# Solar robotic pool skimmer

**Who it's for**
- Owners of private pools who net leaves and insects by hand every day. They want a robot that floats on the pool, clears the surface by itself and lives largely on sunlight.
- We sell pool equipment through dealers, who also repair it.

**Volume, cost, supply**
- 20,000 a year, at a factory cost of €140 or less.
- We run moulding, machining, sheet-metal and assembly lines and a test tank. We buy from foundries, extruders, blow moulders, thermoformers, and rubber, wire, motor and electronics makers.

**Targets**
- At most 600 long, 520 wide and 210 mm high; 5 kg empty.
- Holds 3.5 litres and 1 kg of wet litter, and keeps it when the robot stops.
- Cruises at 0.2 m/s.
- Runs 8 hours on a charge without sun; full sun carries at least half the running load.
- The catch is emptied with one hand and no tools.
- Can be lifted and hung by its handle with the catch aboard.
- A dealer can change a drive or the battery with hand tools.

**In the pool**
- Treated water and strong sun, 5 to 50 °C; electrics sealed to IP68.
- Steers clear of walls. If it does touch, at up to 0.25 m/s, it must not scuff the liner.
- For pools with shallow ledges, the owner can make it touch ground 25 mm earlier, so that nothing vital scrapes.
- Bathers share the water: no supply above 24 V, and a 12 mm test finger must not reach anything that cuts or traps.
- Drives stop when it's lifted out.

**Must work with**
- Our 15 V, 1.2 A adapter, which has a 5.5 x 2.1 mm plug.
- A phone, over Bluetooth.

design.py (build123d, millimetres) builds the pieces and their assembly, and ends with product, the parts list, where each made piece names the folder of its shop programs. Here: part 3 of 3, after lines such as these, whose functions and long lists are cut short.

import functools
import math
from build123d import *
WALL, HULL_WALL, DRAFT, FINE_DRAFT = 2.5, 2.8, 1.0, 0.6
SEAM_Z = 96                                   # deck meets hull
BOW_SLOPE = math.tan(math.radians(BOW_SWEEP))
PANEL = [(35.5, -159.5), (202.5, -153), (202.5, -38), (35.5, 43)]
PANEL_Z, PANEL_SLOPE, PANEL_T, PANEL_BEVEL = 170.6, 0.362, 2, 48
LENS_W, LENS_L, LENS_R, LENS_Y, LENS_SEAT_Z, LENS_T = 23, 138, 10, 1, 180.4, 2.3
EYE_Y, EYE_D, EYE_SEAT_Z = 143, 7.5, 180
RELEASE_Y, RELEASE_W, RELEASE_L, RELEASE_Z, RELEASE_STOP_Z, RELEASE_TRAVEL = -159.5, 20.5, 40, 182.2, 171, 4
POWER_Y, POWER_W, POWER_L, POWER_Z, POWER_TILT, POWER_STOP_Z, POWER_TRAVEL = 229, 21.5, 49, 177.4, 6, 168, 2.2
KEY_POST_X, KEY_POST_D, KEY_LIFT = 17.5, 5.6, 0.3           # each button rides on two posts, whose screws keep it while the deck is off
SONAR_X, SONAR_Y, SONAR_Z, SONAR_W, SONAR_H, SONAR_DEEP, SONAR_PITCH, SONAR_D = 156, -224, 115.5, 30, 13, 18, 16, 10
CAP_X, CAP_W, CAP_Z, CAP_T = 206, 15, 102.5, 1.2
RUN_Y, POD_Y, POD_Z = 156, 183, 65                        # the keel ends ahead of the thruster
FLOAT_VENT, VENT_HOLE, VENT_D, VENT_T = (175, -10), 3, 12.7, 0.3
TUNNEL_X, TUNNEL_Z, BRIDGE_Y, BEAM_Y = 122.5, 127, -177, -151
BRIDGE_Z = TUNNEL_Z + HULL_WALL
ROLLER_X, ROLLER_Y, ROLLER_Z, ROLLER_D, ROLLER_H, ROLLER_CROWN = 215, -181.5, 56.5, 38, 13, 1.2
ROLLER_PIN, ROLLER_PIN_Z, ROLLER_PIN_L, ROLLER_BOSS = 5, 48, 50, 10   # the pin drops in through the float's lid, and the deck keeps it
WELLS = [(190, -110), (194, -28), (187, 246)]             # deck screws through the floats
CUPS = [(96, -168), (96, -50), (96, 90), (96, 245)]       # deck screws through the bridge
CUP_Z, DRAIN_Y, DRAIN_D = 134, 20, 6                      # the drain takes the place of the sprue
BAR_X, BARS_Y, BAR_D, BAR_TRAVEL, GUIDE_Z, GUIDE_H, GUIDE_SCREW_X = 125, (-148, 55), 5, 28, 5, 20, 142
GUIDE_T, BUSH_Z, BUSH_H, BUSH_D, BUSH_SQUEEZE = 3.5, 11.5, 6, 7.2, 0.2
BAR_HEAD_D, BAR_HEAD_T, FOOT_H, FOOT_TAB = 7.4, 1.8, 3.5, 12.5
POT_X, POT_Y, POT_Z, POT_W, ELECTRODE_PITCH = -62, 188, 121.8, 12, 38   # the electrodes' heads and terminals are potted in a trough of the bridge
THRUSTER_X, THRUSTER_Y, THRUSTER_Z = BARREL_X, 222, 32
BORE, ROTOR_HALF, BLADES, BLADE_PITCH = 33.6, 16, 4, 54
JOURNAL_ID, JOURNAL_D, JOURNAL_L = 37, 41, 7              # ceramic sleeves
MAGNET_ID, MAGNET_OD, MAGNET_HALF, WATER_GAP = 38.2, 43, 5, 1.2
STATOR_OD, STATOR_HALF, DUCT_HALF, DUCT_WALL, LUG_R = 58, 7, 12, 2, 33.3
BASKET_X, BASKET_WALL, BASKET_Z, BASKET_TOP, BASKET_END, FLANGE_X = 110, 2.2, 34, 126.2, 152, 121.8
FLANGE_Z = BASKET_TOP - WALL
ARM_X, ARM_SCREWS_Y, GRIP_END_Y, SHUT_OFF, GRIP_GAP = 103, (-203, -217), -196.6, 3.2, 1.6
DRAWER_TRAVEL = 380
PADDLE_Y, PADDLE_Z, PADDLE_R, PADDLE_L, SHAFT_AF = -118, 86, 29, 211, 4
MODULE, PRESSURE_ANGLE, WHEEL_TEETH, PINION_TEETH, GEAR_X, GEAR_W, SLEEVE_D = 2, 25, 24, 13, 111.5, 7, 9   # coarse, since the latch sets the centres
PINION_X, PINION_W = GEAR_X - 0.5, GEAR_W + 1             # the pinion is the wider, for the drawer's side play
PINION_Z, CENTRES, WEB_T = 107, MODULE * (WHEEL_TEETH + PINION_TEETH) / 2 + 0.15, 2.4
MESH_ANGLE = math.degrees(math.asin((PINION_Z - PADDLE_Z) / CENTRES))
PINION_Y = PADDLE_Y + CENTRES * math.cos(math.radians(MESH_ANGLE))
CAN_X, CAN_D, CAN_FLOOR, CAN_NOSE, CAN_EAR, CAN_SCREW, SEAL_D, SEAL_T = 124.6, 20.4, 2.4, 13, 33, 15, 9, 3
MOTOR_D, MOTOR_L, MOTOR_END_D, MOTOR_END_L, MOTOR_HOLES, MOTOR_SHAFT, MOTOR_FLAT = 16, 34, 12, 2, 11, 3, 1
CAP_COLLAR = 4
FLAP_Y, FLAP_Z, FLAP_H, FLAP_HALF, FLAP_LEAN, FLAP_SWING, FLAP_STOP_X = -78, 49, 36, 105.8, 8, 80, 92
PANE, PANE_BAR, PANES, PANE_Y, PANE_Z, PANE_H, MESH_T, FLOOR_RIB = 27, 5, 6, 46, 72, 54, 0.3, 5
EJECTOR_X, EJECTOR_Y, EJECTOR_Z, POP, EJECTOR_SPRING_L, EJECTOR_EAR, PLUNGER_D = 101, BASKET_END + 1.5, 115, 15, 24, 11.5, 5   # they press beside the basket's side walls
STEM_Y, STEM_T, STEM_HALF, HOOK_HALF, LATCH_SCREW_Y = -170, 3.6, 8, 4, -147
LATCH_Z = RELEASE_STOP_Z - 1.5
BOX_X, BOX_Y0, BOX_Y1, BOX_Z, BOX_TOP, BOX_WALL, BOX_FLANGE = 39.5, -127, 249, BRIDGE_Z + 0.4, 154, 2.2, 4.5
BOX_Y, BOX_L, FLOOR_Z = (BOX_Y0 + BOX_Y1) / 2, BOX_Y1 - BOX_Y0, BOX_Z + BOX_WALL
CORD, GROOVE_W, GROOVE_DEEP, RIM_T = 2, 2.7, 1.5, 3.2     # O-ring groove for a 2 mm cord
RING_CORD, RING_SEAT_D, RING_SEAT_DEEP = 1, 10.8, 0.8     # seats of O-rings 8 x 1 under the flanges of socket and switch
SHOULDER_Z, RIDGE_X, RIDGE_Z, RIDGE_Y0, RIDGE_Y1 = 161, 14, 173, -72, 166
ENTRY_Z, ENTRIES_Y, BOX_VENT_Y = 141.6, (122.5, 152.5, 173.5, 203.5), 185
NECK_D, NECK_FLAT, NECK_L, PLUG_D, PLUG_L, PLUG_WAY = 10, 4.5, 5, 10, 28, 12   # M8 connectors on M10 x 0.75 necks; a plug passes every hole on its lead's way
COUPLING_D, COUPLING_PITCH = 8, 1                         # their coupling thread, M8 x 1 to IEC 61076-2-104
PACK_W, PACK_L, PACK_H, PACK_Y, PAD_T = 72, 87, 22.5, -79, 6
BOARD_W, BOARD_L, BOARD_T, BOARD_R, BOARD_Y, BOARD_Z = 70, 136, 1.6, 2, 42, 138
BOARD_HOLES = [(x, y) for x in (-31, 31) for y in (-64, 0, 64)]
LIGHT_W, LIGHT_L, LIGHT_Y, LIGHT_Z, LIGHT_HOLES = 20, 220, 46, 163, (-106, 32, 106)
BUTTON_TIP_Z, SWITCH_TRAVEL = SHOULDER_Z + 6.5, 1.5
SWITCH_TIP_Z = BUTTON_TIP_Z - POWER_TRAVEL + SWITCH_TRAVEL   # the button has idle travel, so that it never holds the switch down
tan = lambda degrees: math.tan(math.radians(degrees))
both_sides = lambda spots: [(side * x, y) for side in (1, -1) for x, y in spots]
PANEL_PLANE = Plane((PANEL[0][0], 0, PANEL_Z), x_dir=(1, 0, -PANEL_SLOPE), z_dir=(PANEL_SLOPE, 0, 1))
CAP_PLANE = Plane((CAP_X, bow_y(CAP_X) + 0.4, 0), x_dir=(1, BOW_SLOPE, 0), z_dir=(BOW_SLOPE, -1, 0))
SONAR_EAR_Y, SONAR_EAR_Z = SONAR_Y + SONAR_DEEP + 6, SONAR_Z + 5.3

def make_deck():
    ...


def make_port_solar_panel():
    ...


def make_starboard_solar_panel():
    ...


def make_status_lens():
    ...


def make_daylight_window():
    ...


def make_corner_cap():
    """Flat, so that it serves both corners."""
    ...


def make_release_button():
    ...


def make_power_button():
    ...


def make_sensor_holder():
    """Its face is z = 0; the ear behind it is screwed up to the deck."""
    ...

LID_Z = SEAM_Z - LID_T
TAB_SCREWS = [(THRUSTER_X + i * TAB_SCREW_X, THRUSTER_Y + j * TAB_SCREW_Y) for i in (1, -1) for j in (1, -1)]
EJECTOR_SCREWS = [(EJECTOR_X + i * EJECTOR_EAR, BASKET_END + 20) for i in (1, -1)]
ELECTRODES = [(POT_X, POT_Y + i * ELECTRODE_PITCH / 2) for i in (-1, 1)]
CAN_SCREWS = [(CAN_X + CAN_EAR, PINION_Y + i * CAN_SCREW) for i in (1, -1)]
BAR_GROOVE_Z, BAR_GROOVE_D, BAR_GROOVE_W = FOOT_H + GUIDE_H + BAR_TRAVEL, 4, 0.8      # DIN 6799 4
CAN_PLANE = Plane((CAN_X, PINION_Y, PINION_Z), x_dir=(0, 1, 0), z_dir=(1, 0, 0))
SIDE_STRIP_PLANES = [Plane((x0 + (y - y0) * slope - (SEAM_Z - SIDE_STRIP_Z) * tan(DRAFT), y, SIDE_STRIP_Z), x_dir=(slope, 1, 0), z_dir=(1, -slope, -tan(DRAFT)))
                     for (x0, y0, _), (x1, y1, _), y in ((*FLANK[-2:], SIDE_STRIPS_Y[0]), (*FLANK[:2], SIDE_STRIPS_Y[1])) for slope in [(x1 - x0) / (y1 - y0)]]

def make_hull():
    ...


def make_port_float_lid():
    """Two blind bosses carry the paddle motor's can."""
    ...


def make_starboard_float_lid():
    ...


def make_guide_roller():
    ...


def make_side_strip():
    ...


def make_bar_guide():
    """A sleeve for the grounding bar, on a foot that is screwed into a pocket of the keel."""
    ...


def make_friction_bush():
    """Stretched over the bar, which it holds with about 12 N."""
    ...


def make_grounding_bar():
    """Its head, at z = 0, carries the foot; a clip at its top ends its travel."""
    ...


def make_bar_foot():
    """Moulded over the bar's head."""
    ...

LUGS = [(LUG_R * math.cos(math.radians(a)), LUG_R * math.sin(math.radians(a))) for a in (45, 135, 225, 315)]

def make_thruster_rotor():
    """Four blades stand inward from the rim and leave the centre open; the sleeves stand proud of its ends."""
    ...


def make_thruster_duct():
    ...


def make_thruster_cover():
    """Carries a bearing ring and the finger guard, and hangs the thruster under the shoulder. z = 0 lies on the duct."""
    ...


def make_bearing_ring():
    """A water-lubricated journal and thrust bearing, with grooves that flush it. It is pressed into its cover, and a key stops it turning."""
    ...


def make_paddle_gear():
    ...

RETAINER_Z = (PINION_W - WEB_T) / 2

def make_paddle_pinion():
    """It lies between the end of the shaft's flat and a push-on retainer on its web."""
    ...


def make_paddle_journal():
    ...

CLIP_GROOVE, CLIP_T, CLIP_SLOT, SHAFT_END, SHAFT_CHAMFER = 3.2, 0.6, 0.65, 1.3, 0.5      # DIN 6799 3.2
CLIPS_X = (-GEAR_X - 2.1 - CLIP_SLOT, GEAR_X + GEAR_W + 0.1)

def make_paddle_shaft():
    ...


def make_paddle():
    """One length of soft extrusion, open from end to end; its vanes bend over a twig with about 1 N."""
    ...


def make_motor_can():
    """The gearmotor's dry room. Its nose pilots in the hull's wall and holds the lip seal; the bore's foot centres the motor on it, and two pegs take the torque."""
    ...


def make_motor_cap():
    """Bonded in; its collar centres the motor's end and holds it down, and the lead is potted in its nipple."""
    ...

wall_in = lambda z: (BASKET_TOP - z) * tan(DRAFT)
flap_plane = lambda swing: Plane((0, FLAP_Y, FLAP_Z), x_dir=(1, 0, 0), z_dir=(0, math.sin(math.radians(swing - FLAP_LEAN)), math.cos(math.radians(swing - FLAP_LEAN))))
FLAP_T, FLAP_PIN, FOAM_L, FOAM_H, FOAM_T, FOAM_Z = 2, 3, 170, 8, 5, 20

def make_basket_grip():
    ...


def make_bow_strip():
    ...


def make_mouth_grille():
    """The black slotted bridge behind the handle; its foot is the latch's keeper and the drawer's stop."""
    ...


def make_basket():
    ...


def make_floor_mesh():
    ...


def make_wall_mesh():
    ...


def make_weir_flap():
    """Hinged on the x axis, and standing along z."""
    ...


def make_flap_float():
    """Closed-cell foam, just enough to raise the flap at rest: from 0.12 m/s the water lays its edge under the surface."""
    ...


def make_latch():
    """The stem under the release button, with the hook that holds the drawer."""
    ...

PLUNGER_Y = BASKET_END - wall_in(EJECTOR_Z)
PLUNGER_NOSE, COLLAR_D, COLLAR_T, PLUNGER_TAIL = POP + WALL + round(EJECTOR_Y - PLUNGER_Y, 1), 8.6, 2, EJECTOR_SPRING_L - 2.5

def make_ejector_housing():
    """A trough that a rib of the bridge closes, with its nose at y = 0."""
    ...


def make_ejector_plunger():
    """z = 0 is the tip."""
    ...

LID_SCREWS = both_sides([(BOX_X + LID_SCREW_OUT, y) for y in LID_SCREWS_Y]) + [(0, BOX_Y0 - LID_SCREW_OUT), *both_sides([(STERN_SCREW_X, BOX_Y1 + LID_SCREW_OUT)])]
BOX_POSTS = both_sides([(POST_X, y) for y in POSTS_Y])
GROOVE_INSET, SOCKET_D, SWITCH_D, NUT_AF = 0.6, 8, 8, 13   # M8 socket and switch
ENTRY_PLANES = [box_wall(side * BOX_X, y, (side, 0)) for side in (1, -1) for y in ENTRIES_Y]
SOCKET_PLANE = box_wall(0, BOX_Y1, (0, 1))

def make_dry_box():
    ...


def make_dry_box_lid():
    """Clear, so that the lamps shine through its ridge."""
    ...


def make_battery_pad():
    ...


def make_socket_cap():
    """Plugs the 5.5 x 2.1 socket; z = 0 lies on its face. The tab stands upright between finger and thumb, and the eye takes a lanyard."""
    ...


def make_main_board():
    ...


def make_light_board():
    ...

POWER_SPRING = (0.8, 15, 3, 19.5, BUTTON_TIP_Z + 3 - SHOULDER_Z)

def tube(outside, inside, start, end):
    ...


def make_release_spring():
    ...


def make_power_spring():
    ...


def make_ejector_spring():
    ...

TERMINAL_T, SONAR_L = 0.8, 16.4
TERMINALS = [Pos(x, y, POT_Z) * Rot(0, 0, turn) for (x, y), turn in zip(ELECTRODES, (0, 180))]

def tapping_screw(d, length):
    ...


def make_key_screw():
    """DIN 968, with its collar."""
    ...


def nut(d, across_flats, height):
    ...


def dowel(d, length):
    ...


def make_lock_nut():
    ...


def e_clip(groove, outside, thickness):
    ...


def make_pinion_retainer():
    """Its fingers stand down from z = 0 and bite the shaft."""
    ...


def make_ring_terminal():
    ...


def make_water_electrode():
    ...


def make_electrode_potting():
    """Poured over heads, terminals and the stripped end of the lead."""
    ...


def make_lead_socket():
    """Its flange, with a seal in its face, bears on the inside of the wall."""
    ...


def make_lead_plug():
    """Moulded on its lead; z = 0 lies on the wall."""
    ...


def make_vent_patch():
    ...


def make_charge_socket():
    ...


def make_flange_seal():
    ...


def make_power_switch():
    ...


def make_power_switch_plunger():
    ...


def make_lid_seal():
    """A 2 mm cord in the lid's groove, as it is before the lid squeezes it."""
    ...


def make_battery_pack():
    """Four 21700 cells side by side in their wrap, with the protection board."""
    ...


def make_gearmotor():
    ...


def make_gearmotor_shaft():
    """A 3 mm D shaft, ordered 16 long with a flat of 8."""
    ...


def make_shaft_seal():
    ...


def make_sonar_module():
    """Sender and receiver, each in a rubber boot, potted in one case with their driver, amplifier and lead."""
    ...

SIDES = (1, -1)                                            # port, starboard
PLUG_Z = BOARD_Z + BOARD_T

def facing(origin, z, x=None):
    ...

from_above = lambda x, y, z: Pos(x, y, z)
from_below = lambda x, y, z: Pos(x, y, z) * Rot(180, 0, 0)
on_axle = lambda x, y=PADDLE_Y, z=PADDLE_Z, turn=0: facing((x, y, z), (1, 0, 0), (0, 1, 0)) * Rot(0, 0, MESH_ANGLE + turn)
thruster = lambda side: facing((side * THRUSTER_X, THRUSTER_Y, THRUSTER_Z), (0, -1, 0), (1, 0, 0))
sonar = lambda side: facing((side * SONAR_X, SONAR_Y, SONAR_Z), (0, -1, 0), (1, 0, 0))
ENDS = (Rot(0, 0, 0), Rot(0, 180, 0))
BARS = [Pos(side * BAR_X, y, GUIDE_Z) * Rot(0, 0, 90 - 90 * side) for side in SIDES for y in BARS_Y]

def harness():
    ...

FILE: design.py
if __name__ == "__main__":
    screw, long_screw, small_screw = tapping_screw(2.9, 9.5), tapping_screw(2.9, 13), tapping_screw(2.2, 6.5)
    cap, holder, module, strip, roller = make_corner_cap(), make_sensor_holder(), make_sonar_module(), make_side_strip(), make_guide_roller()
    vent, key_screw, lead_socket, lead_plug = make_vent_patch(), make_key_screw(), make_lead_socket(), make_lead_plug()
    guide, bush, bar, foot, bar_clip = make_bar_guide(), make_friction_bush(), make_grounding_bar(), make_bar_foot(), e_clip(BAR_GROOVE_D, 9, 0.7)
    rotor, duct, cover, ring = make_thruster_rotor(), make_thruster_duct(), make_thruster_cover(), make_bearing_ring()
    stator, magnets = tube(STATOR_OD, MAGNET_OD + 2 * WATER_GAP, -STATOR_HALF, STATOR_HALF), tube(MAGNET_OD, MAGNET_ID, -MAGNET_HALF, MAGNET_HALF)
    sleeve = tube(JOURNAL_D, JOURNAL_ID, ROTOR_HALF - JOURNAL_L, ROTOR_HALF)
    trough, plunger, push = make_ejector_housing(), make_ejector_plunger(), make_ejector_spring()
    clip, side_mesh = e_clip(CLIP_GROOVE, 7, CLIP_T), make_wall_mesh()
    roller_pin, flap_pin, electrode = dowel(ROLLER_PIN, ROLLER_PIN_L), dowel(FLAP_PIN, 14), make_water_electrode()
    socket_nut, thin_nut, lock_nut, flange_seal, terminal = nut(NECK_D, NUT_AF, 3), nut(8, NUT_AF, 4), make_lock_nut(), make_flange_seal(), make_ring_terminal()
    lean, mesh_in = tan(DRAFT), BASKET_WALL + wall_in(PANE_Z)
    assembly = Compound(children=[
        Location() * make_hull(),  # Hull-1
        Location() * make_port_float_lid(),  # Port float lid-1
        Location() * make_starboard_float_lid(),  # Starboard float lid-1
        Location() * make_deck(),  # Deck-1
        PANEL_PLANE.location * make_port_solar_panel(),  # Port solar panel-1
        facing((-PANEL[0][0], 0, PANEL_Z), (-PANEL_SLOPE, 0, 1), (1, 0, PANEL_SLOPE)) * make_starboard_solar_panel(),  # Starboard solar panel-1
        Pos(0, LENS_Y, LENS_SEAT_Z) * make_status_lens(),  # Status lens-1
        Pos(0, EYE_Y, EYE_SEAT_Z) * make_daylight_window(),  # Daylight window-1
        *[facing((s * CAP_X, CAP_PLANE.origin.Y, CAP_Z), (BOW_SLOPE, -s, 0), (s, BOW_SLOPE, 0)) * Pos(0, 0, -s * CAP_T / 2) * cap for s in SIDES],  # Corner cap
        *[sonar(s) * holder for s in SIDES],  # Sensor holder
        *[sonar(s) * module for s in SIDES],  # Sonar module
        *[from_below(s * SONAR_X, SONAR_EAR_Y, SONAR_EAR_Z) * screw for s in SIDES],  # Sensor screw
        *[from_below(x, y, CUP_Z - WALL) * screw for x, y in both_sides(CUPS)],  # Deck screw
        *[from_below(x, y, LID_Z - WALL) * long_screw for x, y in both_sides(WELLS)],  # Well screw
        *[facing(*((s * v.X, v.Y, v.Z) for v in (plane.origin, plane.z_dir, plane.x_dir))) * strip for plane in SIDE_STRIP_PLANES for s in SIDES],  # Side strip
        *[Pos(s * ROLLER_X, ROLLER_Y, ROLLER_Z) * roller for s in SIDES],  # Guide roller
        *[Pos(s * ROLLER_X, ROLLER_Y, ROLLER_PIN_Z) * roller_pin for s in SIDES],  # Roller pin
        *[Pos(*at) * vent for at in (*((x, y, SEAM_Z) for x, y in both_sides([FLOAT_VENT])), (0, BOX_VENT_Y, SHOULDER_Z))],  # Vent patch
        *[place * guide for place in BARS],  # Bar guide
        *[place * Pos(0, 0, BUSH_Z) * bush for place in BARS],  # Friction bush
        *[place * Pos(0, 0, -FOOT_H) * bar for place in BARS],  # Grounding bar
        *[place * Pos(0, 0, -FOOT_H) * foot for place in BARS],  # Bar foot
        *[place * Pos(0, 0, BAR_GROOVE_Z - FOOT_H + 0.02) * bar_clip for place in BARS],  # Bar clip
        *[place * from_below(GUIDE_SCREW_X - BAR_X, 0, 0) * screw for place in BARS],  # Guide screw
        *[place * terminal for place in TERMINALS],  # Ring terminal
        *[place * Pos(0, 0, TERMINAL_T) * electrode for place in TERMINALS],  # Water electrode
        *[from_below(x, y, POT_Z - HULL_WALL) * lock_nut for x, y in ELECTRODES],  # Electrode nut
        Location() * make_electrode_potting(),  # Electrode potting-1
        *[thruster(s) * duct for s in SIDES],  # Thruster duct
        *[thruster(s) * stator for s in SIDES],  # Thruster stator
        *[thruster(s) * rotor for s in SIDES],  # Thruster rotor
        *[thruster(s) * magnets for s in SIDES],  # Magnet ring
        *[thruster(s) * end * sleeve for s in SIDES for end in ENDS],  # Journal sleeve
        *[thruster(s) * end * Pos(0, 0, DUCT_HALF) * cover for s in SIDES for end in ENDS],  # Thruster cover
        *[thruster(s) * end * ring for s in SIDES for end in ENDS],  # Bearing ring
        *[thruster(s) * end * Pos(x, y, DUCT_HALF + WALL) * screw for s in SIDES for end in ENDS for x, y in LUGS],  # Cover screw
        *[from_below(x, y, POD_Z - WALL) * screw for x, y in both_sides(TAB_SCREWS)],  # Thruster screw
        CAN_PLANE.location * make_motor_can(),  # Motor can-1
        CAN_PLANE.location * Pos(0, 0, CAN_FLOOR + MOTOR_L + CAP_COLLAR) * make_motor_cap(),  # Motor cap-1
        CAN_PLANE.location * from_below(0, 0, CAN_FLOOR - SEAL_T) * make_shaft_seal(),  # Shaft seal-1
        CAN_PLANE.location * Pos(0, 0, CAN_FLOOR) * make_gearmotor(),  # Paddle gearmotor-1
        on_axle(CAN_X + CAN_FLOOR, PINION_Y, PINION_Z) * make_gearmotor_shaft(),  # Gearmotor shaft-1
        on_axle(PINION_X, PINION_Y, PINION_Z) * make_paddle_pinion(),  # Paddle pinion-1
        on_axle(PINION_X + RETAINER_Z, PINION_Y, PINION_Z) * make_pinion_retainer(),  # Pinion retainer-1
        *[from_above(x, y, PINION_Z) * screw for x, y in CAN_SCREWS],  # Can screw
        *[Pos(s * EJECTOR_X, EJECTOR_Y, EJECTOR_Z) * trough for s in SIDES],  # Ejector housing
        *[facing((s * EJECTOR_X, PLUNGER_Y, EJECTOR_Z), (0, 1, 0)) * plunger for s in SIDES],  # Ejector plunger
        *[facing((s * EJECTOR_X, PLUNGER_Y + PLUNGER_NOSE + COLLAR_T, EJECTOR_Z), (0, 1, 0)) * push for s in SIDES],  # Ejector spring
        *[from_below(x, y, TUNNEL_Z - WALL) * screw for x, y in both_sides(EJECTOR_SCREWS)],  # Ejector screw
        Location() * make_dry_box(),  # Dry box-1
        Location() * make_dry_box_lid(),  # Dry box lid-1
        Location() * make_lid_seal(),  # Lid seal-1
        *[from_above(x, y, BOX_TOP + RIM_T) * screw for x, y in LID_SCREWS],  # Lid screw
        *[from_above(x, y, BOX_TOP) * screw for x, y in BOX_POSTS],  # Box screw
        *[plane.location * lead_socket for plane in ENTRY_PLANES],  # Lead socket
        *[plane.location * socket_nut for plane in ENTRY_PLANES],  # Socket nut
        *[plane.location * lead_plug for plane in ENTRY_PLANES],  # Lead plug
        *[place * Pos(0, 0, -RING_SEAT_DEEP / 2) * flange_seal for place in (SOCKET_PLANE.location, Pos(0, POWER_Y, SHOULDER_Z))],  # Flange seal
        SOCKET_PLANE.location * make_charge_socket(),  # Charge socket-1
        SOCKET_PLANE.location * from_below(0, 0, -BOX_WALL) * Rot(0, 0, 90) * thin_nut,  # Panel nut-1
        SOCKET_PLANE.location * Pos(0, 0, 2) * make_socket_cap(),  # Socket cap-1
        Pos(0, PACK_Y, FLOOR_Z) * make_battery_pack(),  # Battery pack-1
        Pos(0, PACK_Y - 20, FLOOR_Z + PACK_H) * make_battery_pad(),  # Battery pad-1
        Pos(0, BOARD_Y, BOARD_Z) * make_main_board(),  # Main board-1
        Pos(0, LIGHT_Y, LIGHT_Z) * make_light_board(),  # Light board-1
        *[from_above(x, BOARD_Y + y, PLUG_Z) * small_screw for x, y in BOARD_HOLES],  # Board screw
        *[from_below(0, LIGHT_Y + y, LIGHT_Z) * small_screw for y in LIGHT_HOLES],  # Light board screw
        Pos(0, POWER_Y, SHOULDER_Z) * make_power_switch(),  # Power switch-1
        Pos(0, POWER_Y, SHOULDER_Z) * make_power_switch_plunger(),  # Switch plunger-1
        from_below(0, POWER_Y, SHOULDER_Z - BOX_WALL) * thin_nut,  # Panel nut-2
        Pos(0, POWER_Y, SHOULDER_Z) * make_power_spring(),  # Power spring-1
        Pos(0, POWER_Y, POWER_STOP_Z) * make_power_button(),  # Power button-1
        Pos(0, RELEASE_Y, RELEASE_STOP_Z) * make_release_button(),  # Release button-1
        *[from_above(s * KEY_POST_X, y, z + KEY_LIFT) * key_screw for y, z in ((RELEASE_Y, RELEASE_STOP_Z), (POWER_Y, POWER_STOP_Z)) for s in SIDES],  # Key screw
        Location() * make_latch(),  # Latch-1
        from_below(0, LATCH_SCREW_Y, LATCH_Z) * screw,  # Latch screw-1
        Pos(0, RELEASE_Y, BRIDGE_Z) * make_release_spring(),  # Release spring-1
        Location() * make_basket(),  # Basket-1
        Pos(0, PANE_Y, BASKET_Z + BASKET_WALL) * make_floor_mesh(),  # Floor mesh-1
        *[facing((s * (BASKET_X - mesh_in), PANE_Y, PANE_Z), (-s, 0, lean), (0, 1, 0)) * side_mesh for s in SIDES],  # Wall mesh
        facing((0, BASKET_END - mesh_in, PANE_Z), (0, -1, lean), (1, 0, 0)) * side_mesh,  # Wall mesh-3
        Location() * make_basket_grip(),  # Basket grip-1
        Location() * make_bow_strip(),  # Bow strip-1
        Location() * make_mouth_grille(),  # Mouth grille-1
        *[from_above(s * ARM_X, ARM_SCREWS_Y[0], BASKET_TOP + WALL) * long_screw for s in SIDES],  # Grille screw
        *[from_above(s * ARM_X, ARM_SCREWS_Y[1], BASKET_TOP) * screw for s in SIDES],  # Grip screw
        flap_plane(0).location * make_weir_flap(),  # Weir flap-1
        flap_plane(0).location * facing((0, FLAP_T / 2, FOAM_Z), (0, 1, 0), (1, 0, 0)) * make_flap_float(),  # Flap float-1
        *[facing((s * (FLAP_HALF - 8.2), FLAP_Y, FLAP_Z), (s, 0, 0)) * flap_pin for s in SIDES],  # Flap pin
        on_axle(0) * make_paddle_shaft(),  # Paddle shaft-1
        on_axle(0) * make_paddle(),  # Paddle-1
        on_axle(GEAR_X) * make_paddle_gear(),  # Paddle gear-1
        on_axle(-GEAR_X) * Rot(180, 0, 0) * make_paddle_journal(),  # Paddle journal-1
        *[on_axle(x + 0.025, turn=-90 - MESH_ANGLE) * clip for x in CLIPS_X],  # Shaft clip
    ])

    BLUE, BLACK, ORANGE, A4 = "#4249c9 plastic", "#1c1c1e plastic", "#f5a93c plastic", {"material": "stainless steel 316", "finish": "stainless steel"}
    made = lambda name, material, finish, **more: {name: {"folder": name.lower().replace(" ", "_"), "material": material, "finish": finish, **more}}
    bought = lambda name, what, material, finish, grams, **more: {name: {"bought": what, "material": material, "finish": finish, "grams": grams, **more}}
    thread = lambda male, d, pitch, start, end: [{"male": male, "d": d, "pitch": pitch, "from": [0, 0, start], "to": [0, 0, end]}]
    copies = lambda name, last, first=1: [f"{name}-{k}" for k in range(first, last + 1)]
    put = lambda names, way, travel, **more: {"put": [names] if isinstance(names, str) else names, "from": list(way), "travel": travel, **more}
    group = lambda name, first, *steps: {"group": name, "steps": [{"put": [first]}, *steps]}
    X, Y, Z, NX, NY, NZ = (1, 0, 0), (0, 1, 0), (0, 0, 1), (-1, 0, 0), (0, -1, 0), (0, 0, -1)
    NAMED = list(zip((1, 2), SIDES, ("port", "starboard")))
    GEARMOTOR, SWITCH = "16 mm brushless gear motor with driver, tacho and stall cut-out, 7.4 V 1.5 W, 260 rpm, 0.025 N m", "sealed push switch M8, IP68, latching, 24 V 0.1 A"
    RIM_MOTOR = "frameless brushless motor 58 x 14, 12 slots, 14 poles, potted, sensorless, 7.4 V 4 W"
    product = {
        "name": "Manta M1 solar robotic pool skimmer, a floating twin-hull boat",
        "yearly": 20000,
        "pieces": {
            **made("Hull", "ABS", BLUE), **made("Port float lid", "ABS", BLUE), **made("Starboard float lid", "ABS", BLUE), **made("Deck", "ABS", BLUE),
            **made("Status lens", "PC", "#666de0 plastic"), **made("Daylight window", "PC", "#14164a plastic"), **made("Corner cap", "ABS", "#2f35ad plastic"),
            **made("Sensor holder", "ABS", BLACK), **made("Side strip", "rubber EPDM", "black rubber"), **made("Guide roller", "acetal (POM)", BLUE),

            **made("Bar guide", "PBT-GF30", BLUE), **made("Friction bush", "rubber EPDM", "black rubber"), **made("Grounding bar", "stainless steel 316", "stainless steel"), **made("Bar foot", "TPU", "#4249c9 rubber"),
            **made("Thruster duct", "ABS", BLACK), **made("Thruster rotor", "PBT-GF30", "#f5a93c plastic"), **made("Thruster cover", "ABS", BLACK), **made("Bearing ring", "HDPE", "white plastic"),
            **made("Motor can", "ABS", BLACK), **made("Motor cap", "ABS", BLACK), **made("Paddle pinion", "acetal (POM)", "white plastic"),
            **made("Ejector housing", "acetal (POM)", BLACK), **made("Ejector plunger", "stainless steel 316", "stainless steel"),
            **made("Ejector spring", "stainless steel 304", "stainless steel"), **made("Power spring", "stainless steel 304", "stainless steel"), **made("Release spring", "stainless steel 304", "stainless steel"),
            **made("Dry box", "ABS", "grey plastic"), **made("Dry box lid", "PC", "clear"), **made("Socket cap", "silicone", "black rubber"), **made("Battery pad", "foam", "dark grey foam"),
            **made("Main board", "FR4", "green plastic"), **made("Light board", "FR4", "green plastic"),
            **made("Power button", "ABS", ORANGE), **made("Release button", "ABS", ORANGE), **made("Latch", "acetal (POM)", BLACK),
            **made("Basket", "PP", BLACK), **made("Floor mesh", "PP", "white plastic"), **made("Wall mesh", "PP", "white plastic"),
            **made("Basket grip", "ABS", BLUE), **made("Bow strip", "TPE", "black rubber"), **made("Mouth grille", "PBT-GF30", BLACK),
            **made("Weir flap", "ABS", BLACK), **made("Flap float", "foam", "white foam"),
            **made("Paddle shaft", "stainless steel 316", "stainless steel"), **made("Paddle", "TPE", "black rubber"), **made("Paddle gear", "PBT-GF30", BLACK), **made("Paddle journal", "acetal (POM)", "white plastic"),
            **bought("Port solar panel", "ETFE solar laminate, monocrystalline, 14 V 4.5 W", "PET", "#202022 plastic", 105),
            **bought("Starboard solar panel", "ETFE solar laminate, monocrystalline, 14 V 4.5 W, left hand", "PET", "#202022 plastic", 105),
            **bought("Sonar module", "potted ultrasonic ranging sensor module, 40 kHz, 3.3 V, serial output, IP68, with moulded lead", "PBT-GF30", "#2c2c2e plastic", 7),
            **bought("Thruster stator", RIM_MOTOR, "copper", "#3a2c22 plastic", 72),
            **bought("Magnet ring", RIM_MOTOR, "PPS-GF40", "dark grey plastic", 18),
            **bought("Journal sleeve", f"ground alumina sleeve {JOURNAL_ID}x{JOURNAL_D}x{JOURNAL_L}", "ceramic", "white plastic", 6.6),
            **bought("Paddle gearmotor", GEARMOTOR, "mild steel S235", "zinc steel", 30), **bought("Gearmotor shaft", GEARMOTOR, "stainless steel 316", "stainless steel", 1.2),
            **bought("Shaft seal", "double-lip shaft seal 3x9x3", "rubber FKM", "black rubber", 0.3),
            **bought("Lid seal", "silicone O-ring 285x2", "silicone", "red rubber", 3.3),
            "Flange seal": {"bought": f"ORING {SOCKET_D}x{RING_CORD}", "material": "silicone", "finish": "red rubber"},
            **bought("Lead socket", "sealed keyed M8 panel socket, rear mounting, IP68, 30 V 3 A, with potted tail", "PA6-GF30", BLACK, 3,
                     threads=thread(True, NECK_D, 0.75, 0, NECK_L) + thread(False, COUPLING_D, COUPLING_PITCH, NECK_L, -1)),
            **bought("Socket nut", "connector locknut M10x0.75", "PA6-GF30", BLACK, 0.3, threads=thread(False, NECK_D, 0.75, 0, 3)),
            **bought("Lead plug", "sealed keyed M8 cable plug, overmoulded, IP68, 30 V 3 A", "PA6-GF30", BLACK, 3, threads=thread(True, COUPLING_D, COUPLING_PITCH, NECK_L, 0)),
            **bought("Vent patch", f"self-adhesive ePTFE membrane vent {VENT_D}, IP68", "PET", "white plastic", 0.05),
            **bought("Electrode potting", "polyurethane potting resin", "TPU", "black rubber", 4.3),
            **bought("Key screw", "tapping screw with collar DIN 968 2.9x6.5, A4", "stainless steel 316", "stainless steel", 0.7, threads=thread(True, 2.9, -1.1, 0, -6.5)),
            **bought("Battery pack", "lithium-ion battery 2S2P 21700, 7.4 V 10 Ah, with protection board and thermistor", "PVC", "#2f7fd0 plastic", 300),
            **bought("Power switch", SWITCH, "PBT-GF30", BLACK, 3, threads=thread(True, SWITCH_D, 1, 0, -12)), **bought("Switch plunger", SWITCH, "PBT-GF30", BLACK, 0.2),
            **bought("Charge socket", "sealed DC power socket 5.5 x 2.1, M8, IP68, 24 V 3 A", "PBT-GF30", BLACK, 2.5, threads=thread(True, SOCKET_D, 1, 0, -8)),
            **bought("Flap pin", "knurled pin 3x14", "stainless steel 316", "stainless steel", 0.8), "Panel nut": {"bought": "ISO4035 M8x1", **A4},
            "Roller pin": {"bought": f"ISO2338 {ROLLER_PIN}x{ROLLER_PIN_L}", **A4}, "Shaft clip": {"bought": "DIN6799 3.2", **A4}, "Bar clip": {"bought": "DIN6799 4", **A4},
            **bought("Pinion retainer", "push-on retaining washer for a 3 mm shaft", "stainless steel 316", "stainless steel", 0.15),
            **bought("Ring terminal", "crimp ring terminal M5, tinned", "copper", "zinc steel", 0.6),
            "Water electrode": {"bought": "ISO7045 M5x60", **A4}, "Electrode nut": {"bought": "ISO7040 M5", **A4},
            **{f"{name} screw": {"bought": "TAPPING 2.9x9.5", **A4} for name in ("Sensor", "Deck", "Guide", "Cover", "Thruster", "Can", "Ejector", "Lid", "Box", "Latch", "Grip")},
            **{f"{name} screw": {"bought": "TAPPING 2.9x13", **A4} for name in ("Well", "Grille")},
            **{f"{name} screw": {"bought": "TAPPING 2.2x6.5", **A4} for name in ("Board", "Light board")},
        },
        "bodies": {
            "hull": ["Hull-1"],
            "drawer": ["Basket-1", "Floor mesh-1", *copies("Wall mesh", 3), "Basket grip-1", "Bow strip-1", "Mouth grille-1", *copies("Grille screw", 2), *copies("Grip screw", 2)],
            "paddle": ["Paddle shaft-1", "Paddle-1", "Paddle gear-1", "Paddle journal-1", *copies("Shaft clip", 2)],
            "pinion": ["Gearmotor shaft-1", "Paddle pinion-1", "Pinion retainer-1"], "flap": ["Weir flap-1", "Flap float-1", *copies("Flap pin", 2)],
            "release": ["Release button-1", "Latch-1", "Latch screw-1"], "power": ["Power button-1"], "switch": ["Switch plunger-1"], "socket cap": ["Socket cap-1"],
            **{f"{hand} rotor": [f"Thruster rotor-{k}", f"Magnet ring-{k}", *copies("Journal sleeve", 2 * k, 2 * k - 1)] for k, s, hand in NAMED},
            **{f"{hand} roller": [f"Guide roller-{k}"] for k, s, hand in NAMED}, **{f"{hand} ejector": [f"Ejector plunger-{k}"] for k, s, hand in NAMED},
            **{f"bar {k}": [f"Grounding bar-{k}", f"Bar foot-{k}", f"Bar clip-{k}"] for k in range(1, 5)},
        },
        "joins": [
            ["Port float lid-1", "Hull-1", "glue"], ["Starboard float lid-1", "Hull-1", "glue"], ["Motor cap-1", "Motor can-1", "glue"],
            *([f"Vent patch-{k}", name, "glue"] for k, name in enumerate(("Port float lid-1", "Starboard float lid-1", "Dry box lid-1"), 1)),
            *([name, "Deck-1", "glue"] for name in ("Port solar panel-1", "Starboard solar panel-1", "Status lens-1", "Daylight window-1", *copies("Corner cap", 2))),
            *([name, "Hull-1", "glue"] for name in copies("Side strip", 4)),
            *(["Electrode potting-1", name, "glue"] for name in ("Hull-1", *copies("Ring terminal", 2), *copies("Water electrode", 2))),
            *([f"Sonar module-{k}", f"Sensor holder-{k}", "glue"] for k in (1, 2)),
            *([f"Bar foot-{k}", f"Grounding bar-{k}", "overmould"] for k in range(1, 5)),
            *(join for k in range(1, 5) for join in ([f"Journal sleeve-{k}", f"Thruster rotor-{(k + 1) // 2}", "glue"], [f"Bearing ring-{k}", f"Thruster cover-{k}", "press"])),
            *(join for k in (1, 2) for join in ([f"Thruster stator-{k}", f"Thruster duct-{k}", "glue"], [f"Magnet ring-{k}", f"Thruster rotor-{k}", "glue"], [f"Flap pin-{k}", "Weir flap-1", "press"])),
            ["Shaft seal-1", "Motor can-1", "press"], ["Paddle pinion-1", "Gearmotor shaft-1", "press"], ["Pinion retainer-1", "Gearmotor shaft-1", "press"],
            *([name, "Basket-1", "weld"] for name in ("Floor mesh-1", *copies("Wall mesh", 3))),
            ["Bow strip-1", "Basket grip-1", "snap"], ["Flap float-1", "Weir flap-1", "glue"], ["Battery pad-1", "Battery pack-1", "glue"],
        ],
        "joints": [
            *({"name": f"{hand} thruster", "type": "hinge", "on": "hull", "moves": f"{hand} rotor", "at": [s * THRUSTER_X, THRUSTER_Y, THRUSTER_Z], "axis": NY} for k, s, hand in NAMED),
            {"name": "release", "type": "slide", "on": "hull", "moves": "release", "at": [0, RELEASE_Y, RELEASE_Z], "axis": NZ, "range": [0, RELEASE_TRAVEL]},
            {"name": "power", "type": "slide", "on": "hull", "moves": "power", "at": [0, POWER_Y, POWER_Z], "axis": NZ, "range": [0, POWER_TRAVEL]},
            {"name": "switch", "type": "slide", "on": "hull", "moves": "switch", "at": [0, POWER_Y, SWITCH_TIP_Z], "axis": NZ, "range": [0, SWITCH_TRAVEL]},
            # The drawer goes OVERTRAVEL past 0 to its stop, so that the latch always drops in
            {"name": "drawer", "type": "slide", "on": "hull", "moves": "drawer", "at": [0, 0, FLANGE_Z], "axis": NY, "range": [0, DRAWER_TRAVEL], "comes_out": True,
             "after": {"release": RELEASE_TRAVEL}, "holds_by": ["Latch-1", "Mouth grille-1"]},
            {"name": "paddle", "type": "hinge", "on": "drawer", "moves": "paddle", "at": [0, PADDLE_Y, PADDLE_Z], "axis": X},
            {"name": "pinion", "type": "hinge", "on": "hull", "moves": "pinion", "at": [GEAR_X, PINION_Y, PINION_Z], "axis": X},
            {"name": "flap", "type": "hinge", "on": "drawer", "moves": "flap", "at": [0, FLAP_Y, FLAP_Z], "axis": NX, "range": [0, FLAP_SWING], "holds_by": "load"},
            *({"name": f"{hand} ejector", "type": "slide", "on": "hull", "moves": f"{hand} ejector", "at": [s * EJECTOR_X, PLUNGER_Y, EJECTOR_Z], "axis": NY, "range": [0, POP]} for k, s, hand in NAMED),
            *({"name": f"{hand} roller", "type": "hinge", "on": "hull", "moves": f"{hand} roller", "at": [s * ROLLER_X, ROLLER_Y, ROLLER_Z], "axis": Z} for k, s, hand in NAMED),
            *({"name": f"bar {k}", "type": "slide", "on": "hull", "moves": f"bar {k}", "at": list(place.position), "axis": NZ, "range": [0, BAR_TRAVEL], "lifted": True,
               "holds_by": [f"Friction bush-{k}", f"Grounding bar-{k}"]} for k, place in enumerate(BARS, 1)),
            {"name": "socket cap", "type": "slide", "on": "hull", "moves": "socket cap", "at": list(SOCKET_PLANE.origin), "axis": list(SOCKET_PLANE.z_dir), "range": [0, 30], "loose": True,
             "holds_by": ["Socket cap-1", "Charge socket-1"]},
        ],
        "stops": [
            {"joint": "release", "at": 0, "between": ["Release button-1", "Deck-1"]}, {"joint": "release", "at": RELEASE_TRAVEL, "between": ["Latch-1", "Hull-1"]},
            {"joint": "power", "at": 0, "between": ["Power button-1", "Deck-1"]}, {"joint": "power", "at": POWER_TRAVEL, "between": ["Power button-1", "Power switch-1"]},
            {"joint": "drawer", "at": 0, "between": ["Mouth grille-1", "Hull-1"]},
            *({"joint": "flap", "at": at, "between": ["Weir flap-1", "Basket-1"]} for at in (0, FLAP_SWING)),
            *({"joint": f"bar {k}", "at": at, "between": [f"{name}-{k}", f"Bar guide-{k}"]} for k in range(1, 5) for at, name in ((0, "Bar foot"), (BAR_TRAVEL, "Bar clip"))),
        ],
        # The pinion drives the paddle, and the two part when the drawer is drawn
        "couples": [{"follows": "pinion", "drive": "paddle", "ratio": -WHEEL_TEETH / PINION_TEETH, "between": ["Paddle pinion-1", "Paddle gear-1"]}],
        "followers": [{"joint": "switch", "between": ["Switch plunger-1", "Power button-1"], "toward": -1},
                      *({"joint": f"{hand} ejector", "between": [f"Ejector plunger-{k}", "Basket-1"], "toward": 1} for k, s, hand in NAMED)],
        "springs": [
            {"copy": "Release spring-1", "from": ["hull", [0, RELEASE_Y, BRIDGE_Z]], "to": ["release", [0, RELEASE_Y, LATCH_Z]]},
            {"copy": "Power spring-1", "from": ["hull", [0, POWER_Y, SHOULDER_Z]], "to": ["power", [0, POWER_Y, SHOULDER_Z + POWER_SPRING[-1]]]},
            *({"copy": f"Ejector spring-{k}", "from": ["hull", [s * EJECTOR_X, PLUNGER_Y + PLUNGER_NOSE + COLLAR_T + EJECTOR_SPRING_L, EJECTOR_Z]],
               "to": [f"{hand} ejector", [s * EJECTOR_X, PLUNGER_Y + PLUNGER_NOSE + COLLAR_T, EJECTOR_Z]]} for k, s, hand in NAMED),
        ],
        # A thruster gives about 1 N at 1,700 rpm, for 3.3 W; in cruise the controller holds it at 1,100 rpm. The paddle turns at 141 rpm, so that its tips, at 0.43 m/s, outrun the boat.
        "drives": [
            *({"joint": f"{hand} thruster", "by": [f"Thruster stator-{k}", f"Magnet ring-{k}"], "rated": 0.016, "peak": 0.035, "speed": 10200, "brake": False} for k, s, hand in NAMED),
            {"joint": "paddle", "by": ["Paddle gearmotor-1", "Gearmotor shaft-1"], "rated": 0.04, "peak": 0.08, "speed": 845, "brake": False},
        ],
        "tools": [{"on": "Basket-1", "at": [0, PANE_Y, BASKET_Z + BASKET_WALL], "payload_kg": 1}],
        "balances": True,                                  # it swims
        # Rails: PANEL 14 V 0.65 A from the two laminates, or 15 V 1.2 A from the charge socket, each through its diode to the charger;
        #        VBAT 7.4 V (8.4 full) from the pack through a 3 A fuse; VM, 1.2 A at full thrust and 2.6 A at peak, from VBAT through the main switch's transistor;
        #        +3V3 0.5 A from a step-down converter that runs only while VM is on.
        # Power switch: it latches, and drives that transistor by two cores. Off, it cuts all drives and the controller, and the pack gives about 15 uA; the charger still works.
        # Panels: two cores each, to the first sockets. Sonar modules: +3V3 and a serial line, four cores each, to the second sockets.
        # Paddle gearmotor: VM, speed, direction and tacho, five cores to the third port socket; when the tacho stops, the controller backs the paddle off and then gives up.
        # Water electrodes: pulsed through 10k and measured, two cores to the third starboard socket; afloat they read under 2k, a wet film over 50k, which stops all drives.
        # Thrusters: a sensorless three-phase driver each on VM, 0.45 A at full thrust and limited to 1 A, by three cores up the shoulder's tube to the fourth sockets.
        # Light board: five cores for its lamps and the daylight sensor. Every lead outside the box is potted at one end, and has a moulded plug at the other.
        "cables": harness(),
        "order": [
            {"put": ["Hull-1"]},
            put(["Port float lid-1", "Starboard float lid-1"], Z, 80), put(copies("Vent patch", 2), Z, 5),
            put("Guide roller-1", X, 50), put("Guide roller-2", NX, 50), put(copies("Roller pin", 2), Z, 60),
            group("paddle motor", "Motor can-1", put("Shaft seal-1", X, 45), put(["Paddle gearmotor-1", "Gearmotor shaft-1"], X, 60), put("Motor cap-1", X, 12)),
            put("@paddle motor", X, 30), put(copies("Can screw", 2), Z, 15), put("Paddle pinion-1", NX, 15), put("Pinion retainer-1", NX, 10),
            *(step for k, outboard, inboard in zip(range(1, 5), (X, X, NX, NX), (NX, NX, X, X)) for step in (
                group(f"rod {k}", f"Grounding bar-{k}", put(f"Bar foot-{k}", NZ, 10)),
                group(f"bar {k}", f"Bar guide-{k}", put(f"Friction bush-{k}", outboard, 12), put(f"@rod {k}", NZ, 60), put(f"Bar clip-{k}", inboard, 10)),
                put(f"@bar {k}", NZ, 65))),
            put(copies("Guide screw", 4), NZ, 20),
            *(step for k, s, hand in NAMED for step in (
                group(f"{hand} plunger", f"Ejector plunger-{k}", put(f"Ejector spring-{k}", Y, 30)), group(f"{hand} ejector", f"Ejector housing-{k}", put(f"@{hand} plunger", Z, 20)), put(f"@{hand} ejector", NZ, 130))),
            put(copies("Ejector screw", 4), NZ, 20), put(copies("Ring terminal", 2), Z, 15), put(copies("Water electrode", 2), Z, 70), put(copies("Electrode nut", 2), NZ, 65),
            {"put": ["Electrode potting-1"], "in_place": "poured"},
            *(step for k, s, hand in NAMED for step in (
                group(f"{hand} rotor", f"Thruster rotor-{k}", put(f"Magnet ring-{k}", NY, 30), put(f"Journal sleeve-{2 * k - 1}", NY, 12), put(f"Journal sleeve-{2 * k}", Y, 12)),
                group(f"{hand} inlet", f"Thruster cover-{2 * k - 1}", put(f"Bearing ring-{2 * k - 1}", Y, 15)), group(f"{hand} outlet", f"Thruster cover-{2 * k}", put(f"Bearing ring-{2 * k}", NY, 15)),
                group(f"{hand} thruster", f"Thruster duct-{k}", put(f"Thruster stator-{k}", NY, 30), put(f"@{hand} outlet", Y, 15), put(copies("Cover screw", 8 * k, 8 * k - 3), Y, 15),
                      put(f"@{hand} rotor", NY, 45), put(f"@{hand} inlet", NY, 15), put(copies("Cover screw", 8 * k - 4, 8 * k - 7), NY, 15)),
                put(f"@{hand} thruster", NZ, 80))),
            put(copies("Thruster screw", 8), NZ, 15), put(["Side strip-1", "Side strip-3"], X, 15), put(["Side strip-2", "Side strip-4"], NX, 15),
            # The dry box is closed and leak tested on the bench, and plugged up on the boat
            group("box lid", "Dry box lid-1", put("Lid seal-1", NZ, 8), put("Light board-1", NZ, 20), put(copies("Light board screw", 3), NZ, 20),
                  put("Flange seal-2", Z, 5), put(["Power switch-1", "Switch plunger-1"], Z, 25), put("Panel nut-2", NZ, 20)),
            group("dry box", "Dry box-1", put("Panel nut-1", Z, 25), put("Flange seal-1", SOCKET_PLANE.z_dir, 5), put("Charge socket-1", SOCKET_PLANE.z_dir, 20),
                  *(step for last, plane in ((4, ENTRY_PLANES[0]), (8, ENTRY_PLANES[4])) for step in (
                      {"put": copies("Lead socket", last, last - 3), "path": [list(-plane.z_dir * 10), [0, 0, 30]]}, put(copies("Socket nut", last, last - 3), plane.z_dir, 15))),
                  put("Main board-1", Z, 25), put(copies("Board screw", 6), Z, 25), put("Battery pack-1", Z, 30), put("Battery pad-1", Z, 10),
                  put("@box lid", Z, 20), put(copies("Lid screw", len(LID_SCREWS)), Z, 15), put("Vent patch-3", Z, 5),
                  put("Power spring-1", Z, 15), put("Power button-1", Z, 15), put(copies("Key screw", 4, 3), Z, 15)),
            put("@dry box", Z, 60), put(copies("Box screw", 6), Z, 25), put("Release spring-1", Z, 45),
            group("release", "Release button-1", put("Latch-1", NZ, 15), put("Latch screw-1", NZ, 15)), put("@release", Z, 50), put(copies("Key screw", 2), Z, 15),
            *(group(f"{hand} sensor", f"Sensor holder-{k}", put(f"Sonar module-{k}", Y, 20)) for k, s, hand in NAMED),
            group("deck", "Deck-1", put("Port solar panel-1", PANEL_PLANE.z_dir, 20), put("Starboard solar panel-1", (-PANEL_SLOPE, 0, 1), 20), put(["Status lens-1", "Daylight window-1"], Z, 10),
                  put("Corner cap-1", (BOW_SLOPE, -1, 0), 10), put("Corner cap-2", (-BOW_SLOPE, -1, 0), 10),
                  *({"put": [f"@{hand} sensor"], "path": [[0, 24, 0], [0, 0, -40]]} for k, s, hand in NAMED), put(copies("Sensor screw", 2), NZ, 30)),
            # The deck's own four leads are plugged in while it rests above the hull, further astern
            put(copies("Lead plug", 4), ENTRY_PLANES[0].z_dir, 12), put(copies("Lead plug", 8, 5), ENTRY_PLANES[4].z_dir, 12),
            put("@deck", Z, 100), put(copies("Deck screw", 8), NZ, 20), put(copies("Well screw", 6), NZ, 100), put("Socket cap-1", SOCKET_PLANE.z_dir, 30),
            group("flap", "Weir flap-1", put("Flap float-1", Y, 15)), group("grip", "Basket grip-1", put("Bow strip-1", NY, 15)),
            group("axle", "Paddle shaft-1", put("Shaft clip-2", Z, 12), put("Paddle gear-1", NX, 245)),
            group("drawer", "Basket-1", put("Floor mesh-1", Z, 100), *({"put": [f"Wall mesh-{k}"], "path": [way, [0, 0, 100]]} for k, way in ((1, [-5, 0, 0]), (2, [5, 0, 0]), (3, [0, -5, 0]))),
                  put("@flap", Z, 85), put("Flap pin-1", X, 20), put("Flap pin-2", NX, 20),
                  put("Paddle-1", Z, 75), put("@axle", X, 245), put("Paddle journal-1", NX, 15), put("Shaft clip-1", Z, 8),
                  put("Mouth grille-1", Z, 10), put("@grip", NY, 40), put(copies("Grille screw", 2) + copies("Grip screw", 2), Z, 20)),
            put("@drawer", NY, 430, aside={name: [0, 0, -RELEASE_TRAVEL] for name in ("Latch-1", "Release button-1", "Latch screw-1")}),
        ],
        "show": [
            {"move": {"power": POWER_TRAVEL}, "seconds": 0.25}, {"move": {"power": 0}, "light": True, "seconds": 0.25},
            {"move": {"port thruster": 1080, "starboard thruster": 1080, "paddle": 360, "flap": 70}, "seconds": 1.6, "steady": True},
            {"move": {"port thruster": 2160, "starboard thruster": 0, "paddle": 720, "port roller": 360, "starboard roller": -360, "flap": 0}, "seconds": 1.4, "steady": True},
            {"move": {"release": RELEASE_TRAVEL}, "seconds": 0.3}, {"move": {"drawer": POP}, "seconds": 0.2}, {"move": {"drawer": 260}, "seconds": 1.1},
            {"move": {"drawer": 0}, "seconds": 1.1}, {"move": {"release": 0}, "seconds": 0.2},
        ],
        "carries": [{"on": ["Basket-1"], "newtons": 10}],
        # Loads: she hangs from the grip with a full basket, against the ejectors too; a roller meets the pool's wall at 0.25 m/s.
        "spec": {"grams": 4500, "size": [468, 536, 183], "volts": 7.4, "watts": 9, "run_hours": 8, "ip": 68, "use": "outdoor, wet", "celsius": [5, 50],
                 "loads": [{"joint": "drawer", "newtons": 70}, {"on": "Guide roller-1", "newtons": 120, "way": [-0.7, 0.7, 0]}]},
    }
